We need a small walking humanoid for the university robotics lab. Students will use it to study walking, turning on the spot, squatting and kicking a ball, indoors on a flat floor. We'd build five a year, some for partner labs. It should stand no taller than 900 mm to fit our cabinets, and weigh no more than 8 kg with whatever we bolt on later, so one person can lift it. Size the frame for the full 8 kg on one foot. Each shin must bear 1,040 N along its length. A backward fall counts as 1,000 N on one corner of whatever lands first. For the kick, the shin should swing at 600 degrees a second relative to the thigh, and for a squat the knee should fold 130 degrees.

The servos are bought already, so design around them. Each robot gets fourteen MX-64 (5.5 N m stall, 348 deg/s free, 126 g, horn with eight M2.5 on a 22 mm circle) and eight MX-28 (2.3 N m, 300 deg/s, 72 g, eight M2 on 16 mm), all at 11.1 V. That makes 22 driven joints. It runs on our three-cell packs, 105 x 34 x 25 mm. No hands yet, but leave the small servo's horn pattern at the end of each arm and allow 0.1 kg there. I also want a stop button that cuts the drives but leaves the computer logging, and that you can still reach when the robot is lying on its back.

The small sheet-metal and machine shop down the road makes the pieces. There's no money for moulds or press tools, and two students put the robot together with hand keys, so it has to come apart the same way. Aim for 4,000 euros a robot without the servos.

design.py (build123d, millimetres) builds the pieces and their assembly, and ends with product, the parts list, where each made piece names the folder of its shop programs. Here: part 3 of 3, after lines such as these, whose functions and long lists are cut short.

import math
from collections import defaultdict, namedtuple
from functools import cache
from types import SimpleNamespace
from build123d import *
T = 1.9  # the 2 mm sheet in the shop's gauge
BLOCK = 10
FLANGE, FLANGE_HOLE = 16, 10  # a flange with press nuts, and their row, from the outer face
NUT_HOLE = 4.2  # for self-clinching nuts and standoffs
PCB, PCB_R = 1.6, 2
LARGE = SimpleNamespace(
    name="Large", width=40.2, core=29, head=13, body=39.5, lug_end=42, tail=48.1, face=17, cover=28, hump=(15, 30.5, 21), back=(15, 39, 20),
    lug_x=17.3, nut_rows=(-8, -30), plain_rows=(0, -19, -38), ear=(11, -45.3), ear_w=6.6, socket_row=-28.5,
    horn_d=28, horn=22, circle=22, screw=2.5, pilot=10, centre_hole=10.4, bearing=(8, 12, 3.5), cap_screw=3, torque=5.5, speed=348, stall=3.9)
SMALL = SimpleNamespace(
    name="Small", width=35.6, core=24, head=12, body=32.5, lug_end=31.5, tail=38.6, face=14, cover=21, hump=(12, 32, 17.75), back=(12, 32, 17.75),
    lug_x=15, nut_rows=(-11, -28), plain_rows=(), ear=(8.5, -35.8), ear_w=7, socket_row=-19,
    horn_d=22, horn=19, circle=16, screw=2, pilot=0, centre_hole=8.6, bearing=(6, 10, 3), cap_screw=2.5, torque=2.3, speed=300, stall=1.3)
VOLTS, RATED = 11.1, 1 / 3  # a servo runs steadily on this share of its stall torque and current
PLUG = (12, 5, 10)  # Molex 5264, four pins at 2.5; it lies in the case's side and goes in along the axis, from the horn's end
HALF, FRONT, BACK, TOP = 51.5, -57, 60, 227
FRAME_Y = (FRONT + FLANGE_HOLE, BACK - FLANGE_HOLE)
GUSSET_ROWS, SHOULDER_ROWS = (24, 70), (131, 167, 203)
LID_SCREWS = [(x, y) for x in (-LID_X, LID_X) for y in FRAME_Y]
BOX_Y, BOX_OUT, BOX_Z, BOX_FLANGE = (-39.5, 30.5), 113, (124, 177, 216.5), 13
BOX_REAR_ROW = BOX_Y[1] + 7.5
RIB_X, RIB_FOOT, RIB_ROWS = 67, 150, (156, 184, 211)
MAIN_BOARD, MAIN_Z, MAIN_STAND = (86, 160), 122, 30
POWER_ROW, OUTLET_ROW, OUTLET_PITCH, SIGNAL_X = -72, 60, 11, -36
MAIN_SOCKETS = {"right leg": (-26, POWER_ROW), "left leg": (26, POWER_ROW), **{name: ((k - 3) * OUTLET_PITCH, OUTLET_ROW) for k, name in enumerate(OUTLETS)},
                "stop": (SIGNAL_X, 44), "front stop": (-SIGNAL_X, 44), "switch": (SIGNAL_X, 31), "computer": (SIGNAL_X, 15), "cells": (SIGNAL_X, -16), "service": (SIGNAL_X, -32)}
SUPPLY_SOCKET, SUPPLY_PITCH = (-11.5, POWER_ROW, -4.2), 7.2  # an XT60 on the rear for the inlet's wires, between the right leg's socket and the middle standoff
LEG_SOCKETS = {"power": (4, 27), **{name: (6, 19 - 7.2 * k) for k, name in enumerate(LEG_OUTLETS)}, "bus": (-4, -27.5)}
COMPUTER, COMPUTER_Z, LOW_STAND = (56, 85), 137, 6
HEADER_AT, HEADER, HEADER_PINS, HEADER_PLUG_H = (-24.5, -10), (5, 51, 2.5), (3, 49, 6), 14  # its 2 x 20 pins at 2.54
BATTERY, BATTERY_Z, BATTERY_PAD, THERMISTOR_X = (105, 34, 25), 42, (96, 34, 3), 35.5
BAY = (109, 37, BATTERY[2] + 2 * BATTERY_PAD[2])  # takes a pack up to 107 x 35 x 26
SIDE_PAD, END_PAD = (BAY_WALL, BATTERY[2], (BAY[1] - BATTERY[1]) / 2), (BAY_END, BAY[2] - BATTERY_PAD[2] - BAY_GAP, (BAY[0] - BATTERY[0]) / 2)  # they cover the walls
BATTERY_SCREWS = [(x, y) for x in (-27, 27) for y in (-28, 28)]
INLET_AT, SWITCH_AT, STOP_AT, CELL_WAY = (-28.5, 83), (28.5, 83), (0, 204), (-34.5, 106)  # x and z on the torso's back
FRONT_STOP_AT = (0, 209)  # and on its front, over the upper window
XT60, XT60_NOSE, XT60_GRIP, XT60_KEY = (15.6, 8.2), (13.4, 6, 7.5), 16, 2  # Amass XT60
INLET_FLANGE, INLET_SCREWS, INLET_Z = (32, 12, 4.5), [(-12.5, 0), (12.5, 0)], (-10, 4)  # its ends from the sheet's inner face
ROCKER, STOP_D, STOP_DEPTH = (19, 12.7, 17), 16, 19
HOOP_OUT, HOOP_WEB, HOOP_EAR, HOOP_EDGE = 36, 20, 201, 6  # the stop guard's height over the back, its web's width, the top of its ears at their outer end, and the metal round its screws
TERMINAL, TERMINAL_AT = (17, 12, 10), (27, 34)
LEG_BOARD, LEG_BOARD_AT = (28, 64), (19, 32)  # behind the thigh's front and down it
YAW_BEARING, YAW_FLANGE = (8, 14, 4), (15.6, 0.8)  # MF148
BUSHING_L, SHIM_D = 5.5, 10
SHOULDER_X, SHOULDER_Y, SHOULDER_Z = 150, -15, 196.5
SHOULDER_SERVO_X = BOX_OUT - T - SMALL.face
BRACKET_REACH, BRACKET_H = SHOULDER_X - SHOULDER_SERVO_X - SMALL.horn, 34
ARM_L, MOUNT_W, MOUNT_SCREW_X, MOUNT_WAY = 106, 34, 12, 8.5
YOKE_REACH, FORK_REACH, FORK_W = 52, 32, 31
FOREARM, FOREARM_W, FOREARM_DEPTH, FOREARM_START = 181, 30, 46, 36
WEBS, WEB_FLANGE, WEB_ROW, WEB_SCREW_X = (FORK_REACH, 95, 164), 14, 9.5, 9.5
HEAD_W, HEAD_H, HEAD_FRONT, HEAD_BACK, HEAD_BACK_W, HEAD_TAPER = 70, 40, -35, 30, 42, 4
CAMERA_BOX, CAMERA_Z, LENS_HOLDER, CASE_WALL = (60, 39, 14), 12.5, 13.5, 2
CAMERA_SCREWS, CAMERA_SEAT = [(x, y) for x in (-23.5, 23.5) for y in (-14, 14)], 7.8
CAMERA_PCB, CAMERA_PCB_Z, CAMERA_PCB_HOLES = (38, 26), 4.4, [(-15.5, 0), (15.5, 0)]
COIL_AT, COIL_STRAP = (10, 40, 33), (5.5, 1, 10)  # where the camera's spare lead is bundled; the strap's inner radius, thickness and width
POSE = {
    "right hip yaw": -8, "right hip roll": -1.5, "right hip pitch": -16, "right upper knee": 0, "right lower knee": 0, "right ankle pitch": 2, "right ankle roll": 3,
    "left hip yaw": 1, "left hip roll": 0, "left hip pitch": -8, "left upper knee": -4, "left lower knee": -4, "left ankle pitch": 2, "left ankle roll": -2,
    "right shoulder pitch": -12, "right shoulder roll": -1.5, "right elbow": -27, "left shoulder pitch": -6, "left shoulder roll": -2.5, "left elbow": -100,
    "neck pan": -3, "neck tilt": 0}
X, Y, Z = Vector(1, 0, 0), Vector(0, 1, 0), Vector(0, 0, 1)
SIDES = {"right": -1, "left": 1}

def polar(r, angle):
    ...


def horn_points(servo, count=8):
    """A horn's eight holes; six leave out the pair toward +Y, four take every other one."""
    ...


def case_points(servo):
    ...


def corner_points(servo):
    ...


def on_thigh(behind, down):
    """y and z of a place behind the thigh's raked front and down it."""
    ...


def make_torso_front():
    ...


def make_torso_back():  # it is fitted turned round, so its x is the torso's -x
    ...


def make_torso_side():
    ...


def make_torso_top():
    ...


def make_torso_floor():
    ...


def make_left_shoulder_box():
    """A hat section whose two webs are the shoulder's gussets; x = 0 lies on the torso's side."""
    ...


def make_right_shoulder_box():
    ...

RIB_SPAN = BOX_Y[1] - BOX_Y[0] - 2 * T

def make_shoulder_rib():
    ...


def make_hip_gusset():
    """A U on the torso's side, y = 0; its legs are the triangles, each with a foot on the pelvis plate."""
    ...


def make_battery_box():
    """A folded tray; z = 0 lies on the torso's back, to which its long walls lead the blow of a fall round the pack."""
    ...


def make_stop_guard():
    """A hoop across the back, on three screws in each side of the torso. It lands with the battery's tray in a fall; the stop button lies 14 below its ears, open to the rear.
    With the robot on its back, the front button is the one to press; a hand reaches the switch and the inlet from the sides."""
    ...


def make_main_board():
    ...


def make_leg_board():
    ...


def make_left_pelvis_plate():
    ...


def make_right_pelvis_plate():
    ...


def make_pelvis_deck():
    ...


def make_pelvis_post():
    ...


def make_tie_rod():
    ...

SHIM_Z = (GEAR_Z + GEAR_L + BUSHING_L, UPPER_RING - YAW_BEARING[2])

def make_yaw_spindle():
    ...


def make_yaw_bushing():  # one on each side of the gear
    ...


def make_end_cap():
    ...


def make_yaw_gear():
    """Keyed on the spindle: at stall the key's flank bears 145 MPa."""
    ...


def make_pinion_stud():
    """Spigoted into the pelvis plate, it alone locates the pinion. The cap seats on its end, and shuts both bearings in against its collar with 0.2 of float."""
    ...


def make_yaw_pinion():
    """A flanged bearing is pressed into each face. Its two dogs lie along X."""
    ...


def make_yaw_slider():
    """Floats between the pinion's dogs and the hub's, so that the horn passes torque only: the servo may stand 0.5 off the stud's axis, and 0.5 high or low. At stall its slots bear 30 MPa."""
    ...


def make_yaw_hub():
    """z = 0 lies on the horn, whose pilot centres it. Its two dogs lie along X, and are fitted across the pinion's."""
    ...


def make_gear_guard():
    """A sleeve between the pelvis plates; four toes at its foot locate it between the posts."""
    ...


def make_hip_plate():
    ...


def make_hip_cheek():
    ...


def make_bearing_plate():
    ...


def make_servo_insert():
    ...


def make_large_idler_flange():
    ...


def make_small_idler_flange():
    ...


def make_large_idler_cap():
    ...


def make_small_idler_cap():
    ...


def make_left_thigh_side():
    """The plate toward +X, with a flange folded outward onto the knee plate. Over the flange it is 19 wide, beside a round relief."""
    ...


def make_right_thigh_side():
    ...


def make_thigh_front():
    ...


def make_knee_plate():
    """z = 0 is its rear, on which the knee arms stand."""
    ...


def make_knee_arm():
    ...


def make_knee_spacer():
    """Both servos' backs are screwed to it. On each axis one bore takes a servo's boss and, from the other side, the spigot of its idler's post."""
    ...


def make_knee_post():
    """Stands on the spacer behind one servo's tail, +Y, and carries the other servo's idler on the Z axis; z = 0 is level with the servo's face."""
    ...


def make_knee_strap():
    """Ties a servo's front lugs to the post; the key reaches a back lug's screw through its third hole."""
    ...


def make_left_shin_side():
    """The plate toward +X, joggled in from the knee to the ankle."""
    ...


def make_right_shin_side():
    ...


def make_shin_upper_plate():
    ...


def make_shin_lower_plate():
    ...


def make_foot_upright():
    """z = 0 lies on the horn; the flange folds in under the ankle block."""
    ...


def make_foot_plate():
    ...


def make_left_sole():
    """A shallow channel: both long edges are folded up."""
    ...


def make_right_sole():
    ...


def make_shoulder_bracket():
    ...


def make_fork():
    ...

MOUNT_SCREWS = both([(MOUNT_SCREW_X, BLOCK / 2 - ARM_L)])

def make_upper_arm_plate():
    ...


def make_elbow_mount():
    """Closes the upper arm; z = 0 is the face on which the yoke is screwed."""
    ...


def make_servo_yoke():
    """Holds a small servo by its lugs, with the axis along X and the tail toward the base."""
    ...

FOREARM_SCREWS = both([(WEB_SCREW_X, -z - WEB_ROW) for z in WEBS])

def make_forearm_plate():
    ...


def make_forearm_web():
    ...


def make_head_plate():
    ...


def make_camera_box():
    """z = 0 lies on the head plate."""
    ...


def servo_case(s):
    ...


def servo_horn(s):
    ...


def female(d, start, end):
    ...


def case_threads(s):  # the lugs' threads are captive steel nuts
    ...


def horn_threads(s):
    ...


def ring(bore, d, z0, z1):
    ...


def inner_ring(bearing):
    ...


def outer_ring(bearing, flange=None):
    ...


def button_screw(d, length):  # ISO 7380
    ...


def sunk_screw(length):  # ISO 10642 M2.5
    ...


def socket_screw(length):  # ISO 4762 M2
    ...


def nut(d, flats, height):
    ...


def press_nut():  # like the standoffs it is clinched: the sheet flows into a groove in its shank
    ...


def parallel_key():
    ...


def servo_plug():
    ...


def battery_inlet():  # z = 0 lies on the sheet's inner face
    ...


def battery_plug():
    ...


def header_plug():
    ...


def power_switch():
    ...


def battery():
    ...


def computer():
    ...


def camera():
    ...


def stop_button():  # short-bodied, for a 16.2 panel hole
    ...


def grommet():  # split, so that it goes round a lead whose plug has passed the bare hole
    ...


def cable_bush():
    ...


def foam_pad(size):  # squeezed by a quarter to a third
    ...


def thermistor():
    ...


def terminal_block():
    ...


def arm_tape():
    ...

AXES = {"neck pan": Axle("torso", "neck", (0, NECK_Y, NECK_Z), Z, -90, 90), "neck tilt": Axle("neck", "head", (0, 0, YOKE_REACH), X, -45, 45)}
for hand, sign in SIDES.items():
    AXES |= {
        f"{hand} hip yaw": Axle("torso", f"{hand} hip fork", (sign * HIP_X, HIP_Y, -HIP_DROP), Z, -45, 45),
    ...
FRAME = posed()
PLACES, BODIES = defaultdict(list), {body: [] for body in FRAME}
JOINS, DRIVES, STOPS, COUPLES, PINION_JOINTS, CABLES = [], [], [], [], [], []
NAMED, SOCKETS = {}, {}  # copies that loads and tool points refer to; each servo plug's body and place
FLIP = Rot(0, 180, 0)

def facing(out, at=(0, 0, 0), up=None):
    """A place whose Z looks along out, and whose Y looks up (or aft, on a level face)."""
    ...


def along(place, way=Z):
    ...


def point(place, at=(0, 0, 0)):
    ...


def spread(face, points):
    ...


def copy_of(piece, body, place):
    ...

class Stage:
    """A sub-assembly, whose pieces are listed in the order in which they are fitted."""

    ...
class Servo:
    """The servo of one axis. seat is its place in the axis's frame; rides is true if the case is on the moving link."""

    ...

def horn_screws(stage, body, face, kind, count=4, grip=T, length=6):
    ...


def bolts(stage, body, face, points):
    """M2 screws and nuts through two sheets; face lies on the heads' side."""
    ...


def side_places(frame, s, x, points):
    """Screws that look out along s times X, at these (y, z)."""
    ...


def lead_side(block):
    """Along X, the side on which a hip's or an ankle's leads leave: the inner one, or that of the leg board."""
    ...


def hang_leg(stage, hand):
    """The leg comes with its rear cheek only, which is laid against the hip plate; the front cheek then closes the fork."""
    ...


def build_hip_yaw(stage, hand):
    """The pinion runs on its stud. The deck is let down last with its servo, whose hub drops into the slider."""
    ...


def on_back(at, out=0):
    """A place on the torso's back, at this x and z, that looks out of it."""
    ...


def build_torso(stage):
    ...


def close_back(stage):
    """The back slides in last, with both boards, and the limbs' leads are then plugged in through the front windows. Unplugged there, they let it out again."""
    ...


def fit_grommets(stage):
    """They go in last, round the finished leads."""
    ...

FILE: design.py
def fit_battery(stage):
    """The pack lies on foam on all six sides; the thermistor stays on the robot's pad."""
    tray, face, pad = Stage("battery pack"), on_back((0, BATTERY_Z)), BATTERY_PAD[2]
    inner = stage.put("Battery pad", "torso", face, travel=10)
    sensor = stage.put("Thermistor", "torso", face * Pos(THERMISTOR_X, 0, pad), travel=10)
    box = tray.put("Battery box", "torso", face)
    outer = tray.put("Battery pad", "torso", face * Pos(0, 0, BAY[2] - pad), -Z, 40)
    for piece, size, way, reach in (("Battery side pad", SIDE_PAD, Y, BAY[1] / 2), ("Battery end pad", END_PAD, X, BAY[0] / 2)):
        walls = [face * facing(way * -s, way * s * reach + Z * (BAY[2] - pad - size[1] / 2)) for s in (1, -1)]
        JOINS.extend([name, box, "glue"] for name in tray.several(piece, "torso", walls, -Y, 40))
    tray.put("Battery", "torso", face * Pos(0, 0, pad), -Z, 40)
    JOINS.extend([[inner, NAMED["back"], "glue"], [sensor, inner, "glue"], [outer, box, "glue"]])
    stage.fit(tray, along(face), 40)
    stage.several("Screw M2.5x6", "torso", spread(face * Pos(0, 0, T), BATTERY_SCREWS))
    stage.press("Battery plug", "torso", [on_back(INLET_AT, INLET_Z[1] - T)], NAMED["inlet"], travel=20)


def servo_in_yoke(stage, servo):
    stage.fit(servo.plugged(-Y), along(servo.place, Y), 45)
    for turn in (Rot(), FLIP):
        stage.several("Screw M2.5x6", servo.body, spread(servo.place * turn * Pos(0, 0, SMALL.face + T), corner_points(SMALL)))
    servo.idler(stage)


def close_fork(stage, servo, counts=(4, 4), turn=0):
    for side, count in zip((Rot(), FLIP), counts):
        horn_screws(stage, servo.horn_body, servo.horn_place * side * Pos(0, 0, SMALL.horn) * Rot(0, 0, turn), SMALL, count)
    servo.cap(stage)


def head():
    frame, stage = FRAME["head"], Stage("head")
    stage.put("Fork", "head", frame * FLIP)
    stage.put("Head plate", "head", frame)
    bolts(stage, "head", frame * Pos(0, 0, FORK_REACH + T), horn_points(SMALL, 4))
    eye, face = Stage("camera"), frame * facing(-Y, (0, HEAD_FRONT, CAMERA_Z))
    eye.put("Camera box", "head", face)
    eye.put("Camera", "head", face * Pos(0, 0, CAMERA_PCB_Z), -Z, 20)
    eye.several("Screw M2x6", "head", spread(face * Pos(0, 0, CAMERA_PCB_Z) * FLIP, CAMERA_PCB_HOLES))
    stage.fit(eye, along(face), 20)
    stage.several("Screw M2x12", "head", spread(face * Pos(0, 0, CAMERA_SEAT), CAMERA_SCREWS), travel=20)
    stage.several("Nut M2", "head", spread(face * Pos(0, 0, -T) * FLIP, CAMERA_SCREWS), travel=4)
    return stage


def top_with_head():
    stage = Stage("top plate and head")
    NAMED["top"] = stage.put("Torso top", "torso", FRAME["torso"] * Pos(0, 0, TOP - T))
    pan = Servo("neck pan", SMALL, facing(Z, Z * -SMALL.horn, -Y))
    stage.fit(pan.plugged(X, -X), along(pan.place, -Z), 20)
    stage.several("Screw M2.5x6", "torso", spread(pan.place * Pos(0, 0, SMALL.face + T), corner_points(SMALL)))
    stage.put("Servo yoke", "neck", FRAME["neck"] * Pos(0, 0, YOKE_REACH), travel=15)
    horn_screws(stage, "neck", FRAME["neck"], SMALL, 8)
    tilt = Servo("neck tilt", SMALL, facing(X))
    servo_in_yoke(stage, tilt)
    stage.fit(head(), along(FRAME["head"]), 40)
    close_fork(stage, tilt)
    return stage


def forearm(hand):
    body = f"{hand} forearm"
    frame, stage = FRAME[body], Stage(body)
    plates = [frame * facing(way, way * (FOREARM_DEPTH / 2 - T)) for way in (-Y, Y)]
    stage.put("Fork", body, frame)
    stage.put("Forearm web", body, frame * Pos(0, 0, -WEBS[0]), -Z, 15)
    bolts(stage, body, frame * Pos(0, 0, -FORK_REACH - T) * FLIP, [(-x, y) for x, y in horn_points(SMALL, 4)])  # in the web's plain holes
    stage.put("Forearm plate", body, plates[0], travel=15)
    NAMED[body] = stage.several("Forearm web", body, [frame * Pos(0, 0, -z) for z in WEBS[1:]], Y, 50)[-1]
    bolts(stage, body, plates[0] * Pos(0, 0, T), FOREARM_SCREWS)
    stage.put("Forearm plate", body, plates[1], travel=15)
    bolts(stage, body, plates[1] * Pos(0, 0, T), FOREARM_SCREWS)
    return stage


def arm(hand, roll):
    body = f"{hand} upper arm"
    frame, stage = FRAME[body], Stage(f"{hand} arm")
    stage.fit(roll.plugged(X * -SIDES[hand], X * SIDES[hand]), None)
    faces, plates = [frame * facing(way, way * SMALL.face) for way in (-Y, Y)], []
    for face in faces:
        plates.append(stage.put("Upper arm plate", body, face, travel=15))
        stage.several("Screw M2.5x6", body, spread(face * Pos(0, 0, T), case_points(SMALL)))
    end = frame * Pos(0, 0, -ARM_L) * FLIP
    mount = stage.put("Elbow mount", body, end, travel=15)
    for face in faces:
        stage.several("Screw M2.5x8", body, spread(face * Pos(0, 0, T), MOUNT_SCREWS))
    yoke = stage.put("Servo yoke", body, end * Pos(0, 0, YOKE_REACH), travel=15)
    horn_screws(stage, body, end, SMALL)
    stage.snap("Cable bush", body, [frame * Pos(0, 0, BLOCK - ARM_L)], mount, yoke)
    elbow = Servo(f"{hand} elbow", SMALL, facing(X * -SIDES[hand], up=-Z))
    servo_in_yoke(stage, elbow)
    stage.fit(forearm(hand), along(FRAME[f"{hand} forearm"], -Z), 45)
    close_fork(stage, elbow)
    tape = copy_of("Arm tape", body, frame)
    stage.steps.append({"put": [tape], "in_place": "wound"})
    JOINS.extend([tape, plate, "glue"] for plate in plates)
    roll.idler(stage)
    return stage


def build_shoulder(stage, hand):
    torso, s, body = FRAME["torso"], SIDES[hand], f"{hand} shoulder"
    box = Stage(f"{body} box")
    box.put(f"{hand.title()} shoulder box", "torso", torso * Pos(s * HALF, 0))
    pitch = Servo(f"{body} pitch", SMALL, facing(X * s, X * s * (SHOULDER_SERVO_X - SHOULDER_X), -Y))
    box.fit(pitch.plugged(Z), along(torso, X * -s), 70)
    box.several("Screw M2.5x6", "torso", spread(pitch.place * Pos(0, 0, SMALL.face + T), corner_points(SMALL)))
    brace, place = Stage(f"{body} rib"), torso * Pos(s * RIB_X, sum(BOX_Y) / 2) * Rot(0, 0, -90 * s)
    rib, rows = brace.put("Shoulder rib", "torso", place), [(FLANGE_HOLE, z) for z in RIB_ROWS]
    for way in (1, -1):
        brace.press("Press nut", "torso", [at * FLIP for at in side_places(place, way, RIB_SPAN / 2 - T, rows)], rib)
    box.fit(brace, along(torso, X * -s), 40)
    for way in (1, -1):
        box.several("Screw M2.5x6", "torso", side_places(place, way, RIB_SPAN / 2 + T, rows))
    bracket = FRAME[body] * facing(X * s)
    box.put("Shoulder bracket", body, bracket, travel=15)
    horn_screws(box, body, bracket * Pos(0, 0, -BRACKET_REACH), SMALL)
    stage.fit(box, along(torso, X * s), 30)
    stage.several("Screw M2.5x8", "torso", side_places(torso, s, HALF + T, [(FRAME_Y[0], z) for z in SHOULDER_ROWS]))
    stage.several("Screw M2.5x6", "torso", side_places(torso, s, HALF + T, [(BOX_REAR_ROW, z) for z in SHOULDER_ROWS[::2]]))
    roll = Servo(f"{body} roll", SMALL, facing(Y), rides=True)
    stage.fit(arm(hand, roll), along(bracket), 45)
    close_fork(stage, roll, (4, 6), -90 * s)


def build_robot():
    stage = Stage("robot")
    build_torso(stage)
    for hand in SIDES:
        build_hip_yaw(stage, hand)
    stage.fit(top_with_head(), along(FRAME["torso"]), 45)
    stage.several("Screw M2.5x6", "torso", spread(FRAME["torso"] * Pos(0, 0, TOP), LID_SCREWS[::2]))
    for hand in SIDES:
        build_shoulder(stage, hand)
    for hand in SIDES:
        hang_leg(stage, hand)
    close_back(stage)
    fit_grommets(stage)
    fit_battery(stage)
    stage.steps.append({"put": [copy_of("Cable strap", "head", FRAME["head"] * facing(X, COIL_AT))], "in_place": "wound"})
    return stage.steps


# ================================================================ wiring
BUS_WIRES = ("black", "#b8262c", "#d6c437", "#3f62b8")  # ground, drive supply, RS-485 A and B
POWER_WIRES = BUS_WIRES[:2]
PIN_PITCH, XT30_PITCH, TAG_PITCH = 2.5, 5, 7  # of the small plugs, of the legs' supply plugs, and of the switches' tags and the terminal block's poles
End = namedtuple("End", "body place pitch bend", defaults=(0, ()))  # where wires leave, along Z and spaced along X, and the points of their first bend

HIP_SLACK = {"right": [(46, 16, -68), (50, 22, -92), (36, 22, -106), (22, 20, -92), (4, 10, -92)], "left": [(-25, 16, -76), (-12, 14, -100), (-14, -2, -110), (-17, -8, -100)]}


def plug_end(joint, k=0, bend=((0, 3.5, 4),)):
    """A servo plug's wires leave toward the horn, and turn out from between the lugs."""
    body, place = SOCKETS[joint, k]
    top = place * Pos(0, 0, PLUG[2])
    return End(body, top, PIN_PITCH, [(body, Vector(point(top, at))) for at in bend])


def board_end(board, at, pitch, way=Z, up=None):
    body, place = SOCKETS[board]
    return End(body, place * facing(way, at, up), pitch)


def torso_end(way, at, up=None, pitch=0):
    return End("torso", FRAME["torso"] * facing(way, at, up), pitch)


def on(body, *points):
    return [(body, Vector(point(FRAME[body], at))) for at in points]


def loop(body, *points):
    return on(body, *points)


def lead(start, way, end, colours=BUS_WIRES, d=1.3):
    """The wires of one lead: side by side at the plugs, bundled on the way."""
    way = [*start.bend, *way, *end.bend[::-1]]
    path = [(start.body, start.place.position), *way, (end.body, end.place.position)]
    headings = [Vector(along(start.place)), *[((b[1] - a[1]).normalized() + (c[1] - b[1]).normalized()).normalized() for a, b, c in zip(path, path[1:], path[2:])], Vector(along(end.place, -Z))]
    for k, colour in enumerate(colours):
        across, through, pin = Vector(along(start.place, X)), [], k - (len(colours) - 1) / 2
        for i, ((body, at), heading) in enumerate(zip(path, headings)):
            across = Vector(along(end.place, X)) if i == len(way) + 1 else (across - heading * across.dot(heading)).normalized()
            pitch = max(1.15 * d, {0: start.pitch, len(way) + 1: end.pitch}.get(i, 0))
            u, v = polar(0.72 * d, 90 * k) if len(colours) == 4 and 0 < i <= len(way) else (pin * pitch, 0)
            through.append([body, [round(c, 2) for c in at + across * u + heading.cross(across) * v], [round(c, 3) for c in heading]])
        CABLES.append({"d": d, "finish": f"{colour} plastic", "through": through})


def main_end(socket, pin=0, pitch=PIN_PITCH):
    x, y = MAIN_SOCKETS[socket]
    return board_end("main board", (x, y, -4), XT30_PITCH, -Y) if y == POWER_ROW else board_end("main board", (x, y + pin, PCB + PLUG[2]), pitch, up=-X)


def round_edge(socket, pin=0):
    """From behind the main board, round its edge to a socket on its front."""
    z = MAIN_Z + MAIN_SOCKETS[socket][1] + pin
    return on("torso", (-44.8, 31, z), (-44.5, 18, z), (-40, 13.5, z))


def wire_leg(hand):
    """Each servo has a lead of its own. They cross hip roll, hip pitch and ankle pitch close to the axes, outside the side plates, where nothing closes on them."""
    s = SIDES[hand]
    fork, hip, thigh, knee, shin, ankle = (f"{hand} {link}" for link in ("hip fork", "hip", "thigh", "knee", "shin", "ankle"))

    def board(socket, x, pitch=PIN_PITCH):
        """A socket of the leg board, whose wires turn into the plane at x."""
        across, up = LEG_SOCKETS[socket]
        y, z = on_thigh(LEG_BOARD_AT[0] - across, LEG_BOARD_AT[1] - up)
        return board_end(f"{hand} leg board", (across, up, PCB + PLUG[2]), pitch)._replace(bend=on(thigh, (x + 3, y + 1, z), (x, y + 6, z - 2)))

    def past_roll(x, z):
        return on(fork, (-s * x, 75, 12)) + on(hip, (-s * 15, 75, z), (-s * 28, 62, z - 3))

    def past_pitch(k, x=29.5):
        """Over the axis, where flexion takes no length, and round a service loop to a tie on the thigh's side."""
        bight = [(k / 2 - 10, 5 - k), (k - 23, -5 - k / 2), (k - 26, -22), (k - 15, -40)]
        return on(hip, (-s * x, 14 + k / 2, 5 - k)) + loop(thigh, *[(-s * x, y, z) for y, z in bight]) + on(thigh, (-s * x, k - 1, -56))

    def into_thigh(k, x=29.5):
        return past_pitch(k, x) + on(thigh, (-s * (x - 4), 15, -84 + k), (-s * 11, 10, -97 + k))

    def from_roll(block):
        return plug_end(f"{block} roll"), on(block, (lead_side(block) * 26, 45, -27))

    def from_pitch(block):
        """Out at the tail, and under the roll servo to its side."""
        t = lead_side(block)
        return plug_end(f"{block} pitch", bend=()), on(block, (-s * 8, 17, -33), (-s * 9.5, 17.3, -42), (-s * 8, 21, -52), (t * 8, 31, -52), (t * 16, 38, -46), (t * 24, 41, -37))

    lead(main_end(f"{hand} yaw"), on("torso", (s * 36, 12, 182), (s * 45, 16, 180), (s * 47.8, 27, 172), (s * 47.8, 30, 150), (s * 47.6, 30, 112), (s * 44.8, 26, 99), (s * 48, 33, 94), (s * 55, 34, 94),
                                     (s * 60, 36, 84), (s * 57, 37.5, 56), (s * 59.5, 37.5, 45)), plug_end(f"{hip} yaw"))
    lead(plug_end(f"{hip} yaw", 1), on("torso", (s * 111, 42, 43), (s * 112, 62, 37)) + loop("torso", (s * 98, 70, 34), (s * 78, 72, 46), (s * 70, 76, 28), (s * 86, 76, 6))
         + past_roll(-3, -11) + into_thigh(5) + on(thigh, (-14, -6, -104)), board("bus", -12))
    lead(main_end(f"{hand} leg"), on("torso", (s * 27, 35, 34), (s * 33, 44, 18), (s * 40, 52, 11), (s * 41, 62, 10), (s * 56, 72, 10)) + loop("torso", (s * 66, 80, 34), (s * 80, 82, 40), (s * 88, 80, -4))
         + past_roll(3, -6) + into_thigh(0) + on(thigh, (-7, -4, -88)), board("power", -6, XT30_PITCH), POWER_WIRES, 2.8)
    start, way = from_roll(hip)
    lead(start, way + past_pitch(9) + loop(thigh, *HIP_SLACK[hand]) + on(thigh, (-14, -8, -88)), board("hip roll", -13))
    start, way = from_pitch(hip)
    lead(start, way + on(hip, (-s * 32, 33, -24)) + into_thigh(9, 33), board("hip pitch", -2))
    for joint, t, x, slack in (("upper knee", -s, -16, [(10.5, -20, -29), (13, -25, -38), (22, -28, -42), (29, -21, -36)]), ("lower knee", s, -8, [(10.5, -20, -31), (16, -27, -41), (27, -26, -39), (29, -19.5, -29)])):
        lead(board(joint, x), on(thigh, (x, -24, -112), (x / 2, -35, -138), (t * 4, -34, -158), (t * 5, -25, -166)) + loop(knee, *[(t * u, y, z) for u, y, z in [(10.5, -20, -15), *slack]]), plug_end(f"{hand} {joint}"))
    for joint, k, (end, way) in (("ankle roll", 0, from_roll(ankle)), ("ankle pitch", 3.6, from_pitch(ankle))):
        lead(board(joint, k - 4), on(thigh, (k - 3, -6, -114), (k, 22, -129)) + loop(knee, (k, 38, -8)) + on(knee, (k, 31, -44))
             + on(shin, (14 + k, 20 + k, -30), (25 + k, 25 + k, -46), (29 + k, 12, -66), (28 + k, 2, -122)) + loop(ankle, (29 + k, 0, -14), (29 + k, 16, -30)) + on(ankle, (28 + k, 34, -30)) + way[::-1], end)


def wire_arm(hand):
    """The roll servo's lead hangs in the shoulder box in a loop of 165 mm; it needs about 130 of them when the arm is raised and turned out."""
    s, upper = SIDES[hand], f"{hand} upper arm"
    slack = [(84, 18, 162), (70, 20, 145), (60, 6, 136), (60, -14, 135), (70, -28, 144), (86, -28, 160), (100, -20, 166), (113, -12, 169)]
    lead(main_end(f"{hand} shoulder"), on("torso", (s * 13, 11, 182), (s * 22, 5, 186), (s * 36, 5, 200), (s * 46, 6.5, 204), (s * 55, 7, 204.5), (s * 62, 6, 212), (s * 70, 4, 221), (s * 92, 4, 223), (s * 103, 4, 219)),
         plug_end(f"{hand} shoulder pitch"))
    lead(main_end(f"{hand} arm"), on("torso", (s * 24, 12, 183), (s * 32, 9, 190), (s * 45, 9.5, 201), (s * 55, 9.5, 201.5), (s * 64, 10, 196), (s * 74, 8, 182), (s * 86, 6, 173))
         + loop("torso", *[(s * x, y, z) for x, y, z in slack]) + on(upper, (-s * 24, 5, -24)), plug_end(f"{hand} shoulder roll"))
    lead(plug_end(f"{hand} shoulder roll", 1), on(upper, (s * 23, 6, -24), (s * 22, 2, -34), (s * 11, 0, -38), (s * 2, 0, -52), (0, 0, -90), (0, 0, -111), (0, -6, -118), (-s * 4, -14.5, -123), (-s * 7.5, -15.5, -132)),
         plug_end(f"{hand} elbow"))


def wire_back():
    """The pack's leads, and those of the parts on the torso's back."""
    (x, z), pack, pad = INLET_AT, -BATTERY[0] / 2, BACK + BATTERY_PAD[2]
    lead(torso_end(-X, (pack, pad + 4, BATTERY_Z), Y), on("torso", (-63, 68, 45), (-68, 74, 58), (-58, 83, 74), (-44, 88, 82), (-32.5, 86, z)),
         torso_end(Y, (x, BACK - T + INLET_Z[1] + XT60_GRIP, z), pitch=SUPPLY_PITCH), POWER_WIRES, 3)
    lead(torso_end(-Y, (x, BACK - T + INLET_Z[0], z), -Z, SUPPLY_PITCH), on("torso", (-26.5, 41, 76), (-20, 44, 64), (-12.5, 49, 51), (-11.5, 42, 42.5)), board_end("main board", SUPPLY_SOCKET, SUPPLY_PITCH, -Y, -Z), POWER_WIRES, 3)
    for start, pin, k, colours, d in (((pack, pad + 3, BATTERY_Z + 10), -2.5, 0, BUS_WIRES, 1), ((-THERMISTOR_X - 12.5, pad - 0.3, BATTERY_Z), 5, 3, ("black", "black"), 0.6)):
        lead(torso_end(-X, start, Y), on("torso", (-58, 65 - k, 57), (-55, 66 - k, 80), (-46, 69, 100 + k), (-36, 66, 104.5 + k), (CELL_WAY[0], 58, 104.5 + k), (-36, 50, 104.5 + k), (-43, 42, 104.5 + k))
             + round_edge("cells", pin), main_end("cells", pin), colours, d)
    lead(torso_end(-Y, (STOP_AT[0], BACK - STOP_DEPTH, STOP_AT[1]), pitch=TAG_PITCH), on("torso", (-5, 36, 203), (-20, 35, 192), (-39, 35, 175)) + round_edge("stop"), main_end("stop"), POWER_WIRES, 1)
    lead(torso_end(-Y, (SWITCH_AT[0], BACK - ROCKER[2], SWITCH_AT[1]), pitch=TAG_PITCH), on("torso", (24, 37, 84), (0, 35, 88), (-32, 35, 94), (-41, 38, 112), (-42, 39, 142)) + round_edge("switch"), main_end("switch", -PIN_PITCH / 2), POWER_WIRES, 1)
    header = (HEADER_AT[0], BACK - LOW_STAND - PCB - HEADER[2] - HEADER_PLUG_H, COMPUTER_Z + HEADER_AT[1] - 20)
    lead(torso_end(-Y, header, X, PIN_PITCH), on("torso", (-28, 32.6, 109), (-33, 34, 124), (-39, 34, 133)) + round_edge("computer"), main_end("computer"), d=1)


def wire_trunk():
    lead(torso_end(Y, (FRONT_STOP_AT[0], FRONT + STOP_DEPTH, FRONT_STOP_AT[1]), pitch=TAG_PITCH), on("torso", (5, -33, 208), (18, -30, 196), (32, -14, 178), (36.5, 8, 167)), main_end("front stop"), POWER_WIRES, 1)
    lead(main_end("neck"), on("torso", (1, 10, 182), (10, 0, 185), (23, -1, 196), (26, 4, 210), (22, 7, 217)), plug_end("neck pan"))
    lead(plug_end("neck pan", 1), on("torso", (-23, 12, 216), (-21, 24, 214), (-10, 32, 214), (-1, 35, 221), (-1, 35, 231)) + loop("torso", (-2, 50, 252), (2, 46, 270), (2, 36, 252))
         + on("neck", (0, 28, 11), (0, -4, 9), (5, -13, 14), (7.5, -15.3, 25)), plug_end("neck tilt"))
    lead(torso_end(Y, (TERMINAL_AT[0], TERMINAL_AT[1] + TERMINAL[1] / 2, 2 * T + TERMINAL[2] / 2), pitch=TAG_PITCH), on("torso", (22, 46, 10), (13, 41, 10), (-10, 26, 10), (-34, 16, 24), (-39, 12, 72), (-37, 13, 86)), main_end("service", pitch=2), BUS_WIRES[2:], 1)

    def strand(way, i, k):
        return [(COIL_AT[0] + way * s * COIL_STRAP[2], COIL_AT[1] + 2.2 * i, COIL_AT[2] + 2.2 * k) for s in (-1, 1)]

    coil = [(0, -35, 47), (-18, -18, 60), (-44, 2, 58), (-46, 24, 38), (-24, 36, 33), *strand(1, -1, 1), (50, 40, 42), (58, 42, 28), (42, 39, 24), *strand(-1, -1, -1), (-22, 41, 28), (-40, 42, 24), (-42, 46, 8), (-24, 47, 20),
            *strand(1, 1, 1), (54, 47, 32), (58, 50, 12), (38, 47, 17), *strand(-1, 1, -1)]
    lead(End("head", FRAME["head"] * facing(Z, (0, HEAD_FRONT - 3, CAMERA_Z + CAMERA_PCB[1] / 2))), on("head", *coil) + loop("head", (-48, 52, 14), (-52, 52, -12), (-28, 58, -14))
         + on("torso", (-26, 66, 238), (-25, 72, 215), (-23, 64, 200), (-20, 52, 194)), torso_end(Z, (-19, 48, COMPUTER_Z + 43.5)), ("black",), 3)  # its angled USB plug goes in through a window of the back


def wire_robot():
    wire_back()
    wire_trunk()
    for hand in SIDES:
        wire_arm(hand)
        wire_leg(hand)
    return CABLES


def copies(piece, shape):
    return [place * shape for place in PLACES[piece]]


def made(material, finish, *names):
    return {name: {"folder": name.lower().replace(" ", "_"), "material": material, "finish": finish} for name in names}


def move(seconds, angles):
    return {"move": {joint: angle - POSE[joint] for joint, angle in angles.items()}, "seconds": seconds}


def limb(hand, **angles):
    return {f"{hand} {joint.replace('_', ' ')}": angle for joint, angle in angles.items()}


def stride(hand, other):
    s = SIDES[hand]
    return (limb(hand, hip_yaw=10 * s, hip_roll=-7 * s, hip_pitch=-62, upper_knee=42, lower_knee=42, ankle_pitch=-38, ankle_roll=5 * s, shoulder_pitch=25, shoulder_roll=-20 * s, elbow=-50)
            | limb(other, shoulder_pitch=-45, elbow=-80))


def stance(hand):
    return {joint: angle for joint, angle in POSE.items() if joint.startswith(hand) and "shoulder" not in joint and "elbow" not in joint}


if __name__ == "__main__":
    order = build_robot()
    assembly = Compound(children=[
        *copies("Torso front", make_torso_front()),  # Torso front
        *copies("Torso back", make_torso_back()),  # Torso back
        *copies("Torso side", make_torso_side()),  # Torso side
        *copies("Torso top", make_torso_top()),  # Torso top
        *copies("Torso floor", make_torso_floor()),  # Torso floor
        *copies("Left shoulder box", make_left_shoulder_box()),  # Left shoulder box
        *copies("Right shoulder box", make_right_shoulder_box()),  # Right shoulder box
        *copies("Shoulder rib", make_shoulder_rib()),  # Shoulder rib
        *copies("Hip gusset", make_hip_gusset()),  # Hip gusset
        *copies("Left pelvis plate", make_left_pelvis_plate()),  # Left pelvis plate
        *copies("Right pelvis plate", make_right_pelvis_plate()),  # Right pelvis plate
        *copies("Pelvis deck", make_pelvis_deck()),  # Pelvis deck
        *copies("Hip cheek", make_hip_cheek()),  # Hip cheek
        *copies("Left thigh side", make_left_thigh_side()),  # Left thigh side
        *copies("Right thigh side", make_right_thigh_side()),  # Right thigh side
        *copies("Left shin side", make_left_shin_side()),  # Left shin side
        *copies("Right shin side", make_right_shin_side()),  # Right shin side
        *copies("Foot upright", make_foot_upright()),  # Foot upright
        *copies("Left sole", make_left_sole()),  # Left sole
        *copies("Right sole", make_right_sole()),  # Right sole
        *copies("Shoulder bracket", make_shoulder_bracket()),  # Shoulder bracket
        *copies("Fork", make_fork()),  # Fork
        *copies("Upper arm plate", make_upper_arm_plate()),  # Upper arm plate
        *copies("Servo yoke", make_servo_yoke()),  # Servo yoke
        *copies("Forearm plate", make_forearm_plate()),  # Forearm plate
        *copies("Forearm web", make_forearm_web()),  # Forearm web
        *copies("Head plate", make_head_plate()),  # Head plate
        *copies("Hip plate", make_hip_plate()),  # Hip plate
        *copies("Bearing plate", make_bearing_plate()),  # Bearing plate
        *copies("Servo insert", make_servo_insert()),  # Servo insert
        *copies("Thigh front", make_thigh_front()),  # Thigh front
        *copies("Knee plate", make_knee_plate()),  # Knee plate
        *copies("Knee arm", make_knee_arm()),  # Knee arm
        *copies("Shin upper plate", make_shin_upper_plate()),  # Shin upper plate
        *copies("Shin lower plate", make_shin_lower_plate()),  # Shin lower plate
        *copies("Foot plate", make_foot_plate()),  # Foot plate
        *copies("Pelvis post", make_pelvis_post()),  # Pelvis post
        *copies("Tie rod", make_tie_rod()),  # Tie rod
        *copies("Large idler flange", make_large_idler_flange()),  # Large idler flange
        *copies("Small idler flange", make_small_idler_flange()),  # Small idler flange
        *copies("Large idler cap", make_large_idler_cap()),  # Large idler cap
        *copies("Small idler cap", make_small_idler_cap()),  # Small idler cap
        *copies("Elbow mount", make_elbow_mount()),  # Elbow mount
        *copies("Yaw spindle", make_yaw_spindle()),  # Yaw spindle
        *copies("Yaw hub", make_yaw_hub()),  # Yaw hub
        *copies("Yaw bushing", make_yaw_bushing()),  # Yaw bushing
        *copies("Yaw gear", make_yaw_gear()),  # Yaw gear
        *copies("Yaw pinion", make_yaw_pinion()),  # Yaw pinion
        *copies("Pinion stud", make_pinion_stud()),  # Pinion stud
        *copies("End cap", make_end_cap()),  # End cap
        *copies("Yaw slider", make_yaw_slider()),  # Yaw slider
        *copies("Knee spacer", make_knee_spacer()),  # Knee spacer
        *copies("Knee post", make_knee_post()),  # Knee post
        *copies("Gear guard", make_gear_guard()),  # Gear guard
        *copies("Camera box", make_camera_box()),  # Camera box
        *copies("Battery box", make_battery_box()),  # Battery box
        *copies("Stop guard", make_stop_guard()),  # Stop guard
        *copies("Main board", make_main_board()),  # Main board
        *copies("Leg board", make_leg_board()),  # Leg board
        *copies("Red knee strap", make_knee_strap()),  # Red knee strap
        *copies("Grey knee strap", make_knee_strap()),  # Grey knee strap
        *copies("Large servo", servo_case(LARGE)),  # Large servo
        *copies("Large horn", servo_horn(LARGE)),  # Large horn
        *copies("Large idler inner ring", inner_ring(LARGE.bearing)),  # Large idler inner ring
        *copies("Large idler outer ring", outer_ring(LARGE.bearing)),  # Large idler outer ring
        *copies("Small servo", servo_case(SMALL)),  # Small servo
        *copies("Small horn", servo_horn(SMALL)),  # Small horn
        *copies("Small idler inner ring", inner_ring(SMALL.bearing)),  # Small idler inner ring
        *copies("Small idler outer ring", outer_ring(SMALL.bearing)),  # Small idler outer ring
        *copies("Yaw inner ring", inner_ring(YAW_BEARING)),  # Yaw inner ring
        *copies("Yaw outer ring", outer_ring(YAW_BEARING, YAW_FLANGE)),  # Yaw outer ring
        *copies("Servo plug", servo_plug()),  # Servo plug
        *copies("Battery", battery()),  # Battery
        *copies("Battery pad", foam_pad(BATTERY_PAD)),  # Battery pad
        *copies("Battery side pad", foam_pad(SIDE_PAD)),  # Battery side pad
        *copies("Battery end pad", foam_pad(END_PAD)),  # Battery end pad
        *copies("Thermistor", thermistor()),  # Thermistor
        *copies("Battery inlet", battery_inlet()),  # Battery inlet
        *copies("Battery plug", battery_plug()),  # Battery plug
        *copies("Header plug", header_plug()),  # Header plug
        *copies("Power switch", power_switch()),  # Power switch
        *copies("Cable strap", ring(2 * COIL_STRAP[0], 2 * sum(COIL_STRAP[:2]), -COIL_STRAP[2] / 2, COIL_STRAP[2] / 2)),  # Cable strap
        *copies("Grommet", grommet()),  # Grommet
        *copies("Cable bush", cable_bush()),  # Cable bush
        *copies("Computer", computer()),  # Computer
        *copies("Camera", camera()),  # Camera
        *copies("Stop button", stop_button()),  # Stop button
        *copies("Terminal block", terminal_block()),  # Terminal block
        *copies("Arm tape", arm_tape()),  # Arm tape
        *copies("Press nut", press_nut()),  # Press nut
        *copies("Screw M2.5x6", button_screw(2.5, 6)),  # Screw M2.5x6
        *copies("Screw M2.5x8", button_screw(2.5, 8)),  # Screw M2.5x8
        *copies("Screw M2.5x10", button_screw(2.5, 10)),  # Screw M2.5x10
        *copies("Screw M2.5x12", button_screw(2.5, 12)),  # Screw M2.5x12
        *copies("Screw M2.5x16", button_screw(2.5, 16)),  # Screw M2.5x16
        *copies("Screw M3x8", button_screw(3, 8)),  # Screw M3x8
        *copies("Screw M3x12", button_screw(3, 12)),  # Screw M3x12
        *copies("Screw M2x6", socket_screw(6)),  # Screw M2x6
        *copies("Screw M2x12", socket_screw(12)),  # Screw M2x12
        *copies("Sunk screw M2.5x5", sunk_screw(5)),  # Sunk screw M2.5x5
        *copies("Sunk screw M2.5x6", sunk_screw(6)),  # Sunk screw M2.5x6
        *copies("Sunk screw M2.5x8", sunk_screw(8)),  # Sunk screw M2.5x8
        *copies("Sunk screw M2.5x10", sunk_screw(10)),  # Sunk screw M2.5x10
        *copies("Nut M2", nut(2, 4, 1.6)),  # Nut M2
        *copies("Stop button nut", nut(STOP_D, 19, 3)),  # Stop button nut
        *copies("Standoff short", ring(2.5, NUT_HOLE, 0, LOW_STAND)),  # Standoff short
        *copies("Standoff long", ring(2.5, NUT_HOLE, 0, MAIN_STAND)),  # Standoff long
        *copies("Gear key", parallel_key()),  # Gear key
        *copies("Yaw shim", ring(YAW_BEARING[0], SHIM_D, 0, SHIM_Z[1] - SHIM_Z[0])),  # Yaw shim
    ])

    MX64 = "Dynamixel MX-64AR bus servo, 11.1 V 3.9 A stall, 5.5 N m, 200:1, with encoder and driver"
    MX28 = "Dynamixel MX-28AR bus servo, 11.1 V 1.3 A stall, 2.3 N m, 193:1, with encoder and driver"
    STOP_THREAD = {"d": STOP_D, "pitch": 1, "from": [0, 0, 0]}
    product = {
        "name": "Antares bipedal research humanoid robot",
        "yearly": 5,
        "pieces": {
            **made("aluminium 5052-H32", "aluminium", "Torso front", "Torso back", "Torso side", "Torso top", "Torso floor", "Left shoulder box", "Right shoulder box",
                   "Shoulder rib", "Hip gusset", "Left pelvis plate", "Right pelvis plate", "Pelvis deck", "Hip cheek", "Left thigh side", "Right thigh side",
                   "Left shin side", "Right shin side", "Foot upright", "Left sole", "Right sole", "Shoulder bracket", "Fork", "Upper arm plate", "Servo yoke",
                   "Forearm plate", "Forearm web", "Head plate", "Battery box", "Stop guard"),
            **made("aluminium 6061-T6", "aluminium", "Hip plate", "Bearing plate", "Servo insert", "Thigh front", "Knee plate", "Knee arm", "Shin upper plate",
                   "Shin lower plate", "Foot plate", "Pelvis post", "Tie rod", "Large idler flange", "Small idler flange", "Large idler cap", "Small idler cap",
                   "Yaw bushing", "Yaw hub", "Pinion stud", "End cap"),
            **made("acetal (POM)", "black plastic", "Yaw slider"),
            **made("aluminium 6061-T6", "#26262a anodised aluminium", "Elbow mount", "Knee post"),
            **made("aluminium 6061-T6", "#a8322f anodised aluminium", "Knee spacer"),
            **made("steel C45", "blackened steel", "Yaw spindle", "Yaw gear", "Yaw pinion"),
            **made("PETG", "#a8322f plastic", "Gear guard"),
            **made("PETG", "white plastic", "Camera box"),
            **made("FR4", "#35553a plastic", "Main board", "Leg board"),
            "Red knee strap": {"folder": "knee_strap", "material": "aluminium 5052-H32", "finish": "#a8322f anodised aluminium"},
            "Grey knee strap": {"folder": "knee_strap", "material": "aluminium 5052-H32", "finish": "#6e7074 anodised aluminium"},
            "Large servo": {"bought": MX64, "finish": "black plastic", "grams": 118, "threads": case_threads(LARGE)},
            "Large horn": {"bought": MX64, "finish": "aluminium", "grams": 8, "threads": horn_threads(LARGE)},
            "Small servo": {"bought": MX28, "finish": "black plastic", "grams": 67, "threads": case_threads(SMALL)},
            "Small horn": {"bought": MX28, "finish": "aluminium", "grams": 5, "threads": horn_threads(SMALL)},
            **{f"{use} {which} ring": {"bought": name, "finish": "steel", "material": "bearing steel 100Cr6", "grams": grams}
               for use, name, grams in (("Large idler", "ball bearing MR128ZZ 8 x 12 x 3.5", 0.5), ("Small idler", "ball bearing MR106ZZ 6 x 10 x 3", 0.35), ("Yaw", "flanged ball bearing MF148ZZ 8 x 14 x 4", 1.1))
               for which in ("inner", "outer")},
            "Servo plug": {"bought": "Molex 5264 keyed plug, 4 pins", "finish": "white plastic", "material": "PA6", "grams": 0.5},
            "Battery": {"bought": "LiPo battery 3S 11.1 V 2200 mAh 40C with balance lead", "finish": "grey plastic", "grams": 185},
            "Thermistor": {"bought": "film thermistor NTC 10k", "finish": "#c98a2b plastic", "grams": 0.1},
            "Battery inlet": {"bought": "XT60E-M panel connector, 60 A", "finish": "yellow plastic", "material": "PA6", "grams": 6,
                              "threads": [female(2.5, (x, y, 0), (x, y, -INLET_FLANGE[2])) for x, y in INLET_SCREWS]},
            "Battery plug": {"bought": "XT60H-F keyed plug, 60 A", "finish": "yellow plastic", "material": "PA6", "grams": 5},
            "Header plug": {"bought": "crimp housing 2 x 20 at 2.54, keyed by a blanking pin", "finish": "black plastic", "material": "PA6", "grams": 2.5},
            "Power switch": {"bought": "SWITCH rocker", "finish": "black plastic", "grams": 4},
            "Cable strap": {"bought": "hook-and-loop cable tie, wound", "finish": "black plastic", "material": "fabric", "grams": 0.4, "flexible": True},
            **{name: {"bought": f"self-adhesive EVA foam pad, {thick} mm", "finish": "black plastic", "material": "foam", "grams": grams}
               for name, thick, grams in (("Battery pad", 4, 0.7), ("Battery side pad", 2, 0.3), ("Battery end pad", 3, 0.1))},
            "Grommet": {"bought": "split rubber grommet for a 14 mm hole in a 2 mm panel", "finish": "black rubber", "material": "rubber", "grams": 0.6},
            "Cable bush": {"bought": "nylon snap bush for an 8.5 mm hole", "finish": "black plastic", "material": "PA6", "grams": 0.5},
            "Computer": {"bought": "Raspberry Pi 3 B single-board computer 5 V 4 W", "finish": "green plastic", "grams": 45},
            "Camera": {"bought": "USB camera module 5 V 1 W", "finish": "black plastic", "grams": 8},
            "Stop button": {"bought": "latching emergency stop switch, 1 NC, 24 V 3 A", "finish": "red plastic", "grams": 14, "threads": [{"male": True, **STOP_THREAD, "to": [0, 0, -10]}]},
            "Stop button nut": {"bought": "panel nut M16x1", "finish": "black plastic", "material": "PA6", "grams": 1, "threads": [{"male": False, **STOP_THREAD, "to": [0, 0, 3]}]},
            "Terminal block": {"bought": "terminal block, 2 poles, 6 A", "finish": "#c9b79a plastic", "material": "PA6", "grams": 6},
            "Arm tape": {"bought": "self-adhesive PVC insulating tape, wound", "finish": "#0b69b8 plastic", "material": "PVC", "grams": 2.5, "flexible": True},
            **{f"Screw {size}": {"bought": f"ISO7380 {size}", "finish": "stainless steel"} for size in ("M2.5x6", "M2.5x8", "M2.5x10", "M2.5x12", "M2.5x16", "M3x8", "M3x12")},
            **{f"Screw {size}": {"bought": f"ISO4762 {size}"} for size in ("M2x6", "M2x12")},
            **{f"Sunk screw {size}": {"bought": f"ISO10642 {size}", "finish": "stainless steel"} for size in ("M2.5x5", "M2.5x6", "M2.5x8", "M2.5x10")},
            "Nut M2": {"bought": "ISO4032 M2"},
            "Press nut": {"bought": "CLINCH M2.5"},
            "Standoff short": {"bought": f"STANDOFF M2.5x{LOW_STAND}"},
            "Standoff long": {"bought": f"STANDOFF M2.5x{MAIN_STAND}"},
            "Gear key": {"bought": "parallel key DIN 6885 A 2 x 2 x 14", "finish": "steel", "material": "steel C45", "grams": 0.4},
            "Yaw shim": {"bought": "precision shim ring 8 x 10, nominally 0.4, from a set of 0.1 to 0.8 in steps of 0.05", "finish": "steel", "material": "spring steel", "grams": 0.1},
        },
        "bodies": BODIES,
        "joins": JOINS,  # every screw in metal also has medium thread locker
        # Each range is one axis's own. The controller keeps the limbs apart: a thigh meets a forearm that hangs beside it,
        # the feet can meet, and the two knee axes together fold to 150 degrees before the ankle reaches the hip.
        "joints": [*[{"name": name, "type": "hinge", "on": a.on, "moves": a.moves, "at": point(FRAME[a.moves]), "axis": along(FRAME[a.moves], a.axis), "range": [a.low - POSE[name], a.high - POSE[name]]}
                     for name, a in AXES.items()], *PINION_JOINTS],
        "stops": STOPS,
        "couples": COUPLES,
        # On one leg hip roll takes 3.7 N m with the trunk leaning over it and 4.9 with the trunk upright, and a deep squat asks about 2.7 of each knee servo:
        # under the 5.5 N m peak but over the steady 1.8, it takes a few steps or a kick and then rests; a servo that grows hot shuts itself down.
        "drives": DRIVES,
        "tools": [{"on": NAMED[f"{hand} forearm"], "at": point(FRAME[f"{hand} forearm"], Z * -WEBS[-1]), "payload_kg": 0.1} for hand in SIDES],
        "balances": True,
        # Battery rail: bare 3S pack, 11.1 V, or a 12 V bench supply in its place; an XT60 inlet on the outside of the back, which is the isolator, and a 30 A blade fuse.
        #   The main board protects the pack in stages. Its controller reads each cell by the balance lead's extension, and the thermistor. At 3.5 V a cell, averaged over 10 s, or 50 C it sounds the buzzer
        #   and tells the computer; at 3.3 V or 55 C the computer sits the robot down; only after 2 s under 3.1 V, or at 60 C, is the drive rail dropped.
        #   Behind that a comparator stops the 5 V converter, and with it everything else, at 8.6 V (8.3 to 8.9), and starts it again at 10 V: 0.8 V of sag at 22 A can't take a pack there
        #   before the robot has sat down. The power switch stops it too.
        # Drive rail: 11.1 V through the main board's MOSFETs; 22 A with every servo at its rating. They conduct only while the two stop buttons' closed contacts, in series, feed one
        #   transistor and the controller a second in series with it, so that a broken or earthed stop wire cuts the drives. The frame is tied to ground at one board screw.
        #   Each leg board: XT30 and 2.5 mm2 wires, 23 A at stall; from it a lead to each of the six servos.
        #   From the main board a lead to each yaw servo, each shoulder pitch servo, each shoulder roll servo with its elbow, and the neck's two.
        #   No servo plug feeds more than one large servo (1.3 A steady, 1.9 in a squat, 2.6 to 3.5 on one leg, 3.9 at stall) or two small ones (2.6 A at stall). It is the servo's own plug,
        #   good for 3 A without a break; the servo's overload limit ends a stall within seconds.
        #   Each of these nineteen leads has a 5 A slow fuse against a short circuit. It holds a stall on a full pack (4.4 A), so that no stance opens it.
        # 5 V, 3 A: converter on the main board, ahead of the cut-off; feeds the computer by its serial lead, and the camera by USB.
        # 3.3 V, 0.1 A: a regulator on each board, for controller, RS-485 transceivers and the inertial sensor.
        # Drivers and encoders are inside the servos and use the RS-485 pair of the same leads, terminated and biased to 0.27 V when idle; each leg board's pair comes through its yaw servo. There are no brakes or fans.
        #   On each board an SM712 TVS array clamps every pair between its sockets and its transceiver; the service tap's socket has one of its own.
        # The elbow's lead gets its plug housing after it is threaded. Cable ties, and the spiral wrap where leads pass sheet edges, aren't drawn
        "cables": wire_robot(),
        "order": order,
        "show": [
            move(0.8, {"neck pan": 55, "neck tilt": -15} | limb("right", shoulder_roll=20, elbow=-70) | limb("left", shoulder_roll=-20, elbow=-70)),
            move(0.8, {"neck pan": -45, "neck tilt": 5} | stride("left", "right")),
            move(0.6, {"neck pan": 0, "neck tilt": 25} | stance("left")),
            move(0.8, stride("right", "left")),
            move(0.7, limb("right", hip_yaw=-22, hip_roll=10, hip_pitch=-10, upper_knee=42, lower_knee=42, ankle_pitch=-15, ankle_roll=-10, shoulder_pitch=-50, shoulder_roll=55)
                 | limb("left", shoulder_pitch=20, shoulder_roll=-65, elbow=-30)),
            move(0.35, limb("right", hip_pitch=-62, upper_knee=42, lower_knee=42, ankle_pitch=-30)),
            move(0.35, limb("right", hip_yaw=-5, hip_roll=3, hip_pitch=-78, upper_knee=4, lower_knee=4, ankle_pitch=20, ankle_roll=0, shoulder_pitch=30)
                 | limb("left", shoulder_pitch=-70, shoulder_roll=-30) | {"neck tilt": -20}),
            move(0.7, stride("right", "left")),
            move(0.9, POSE),
        ],
        "spec": {"grams": 5200,
                 "volts": VOLTS,
                 "loads": [{"on": NAMED["left foot"], "newtons": 80, "way": [0, 0, 1]},  # the design mass of 8 kg on one foot
                           {"on": NAMED["guard"], "newtons": 1000, "way": along(FRAME["torso"], -Y), "at": point(FRAME["torso"], (HALF, BACK + HOOP_OUT - T, SHOULDER_ROWS[1]))},  # a backward fall, all on one corner
                           {"on": NAMED["left shin"], "newtons": 1040, "way": [0, 0, -1]}]},  # the rating of the whole shin, put on one of its plates
    }
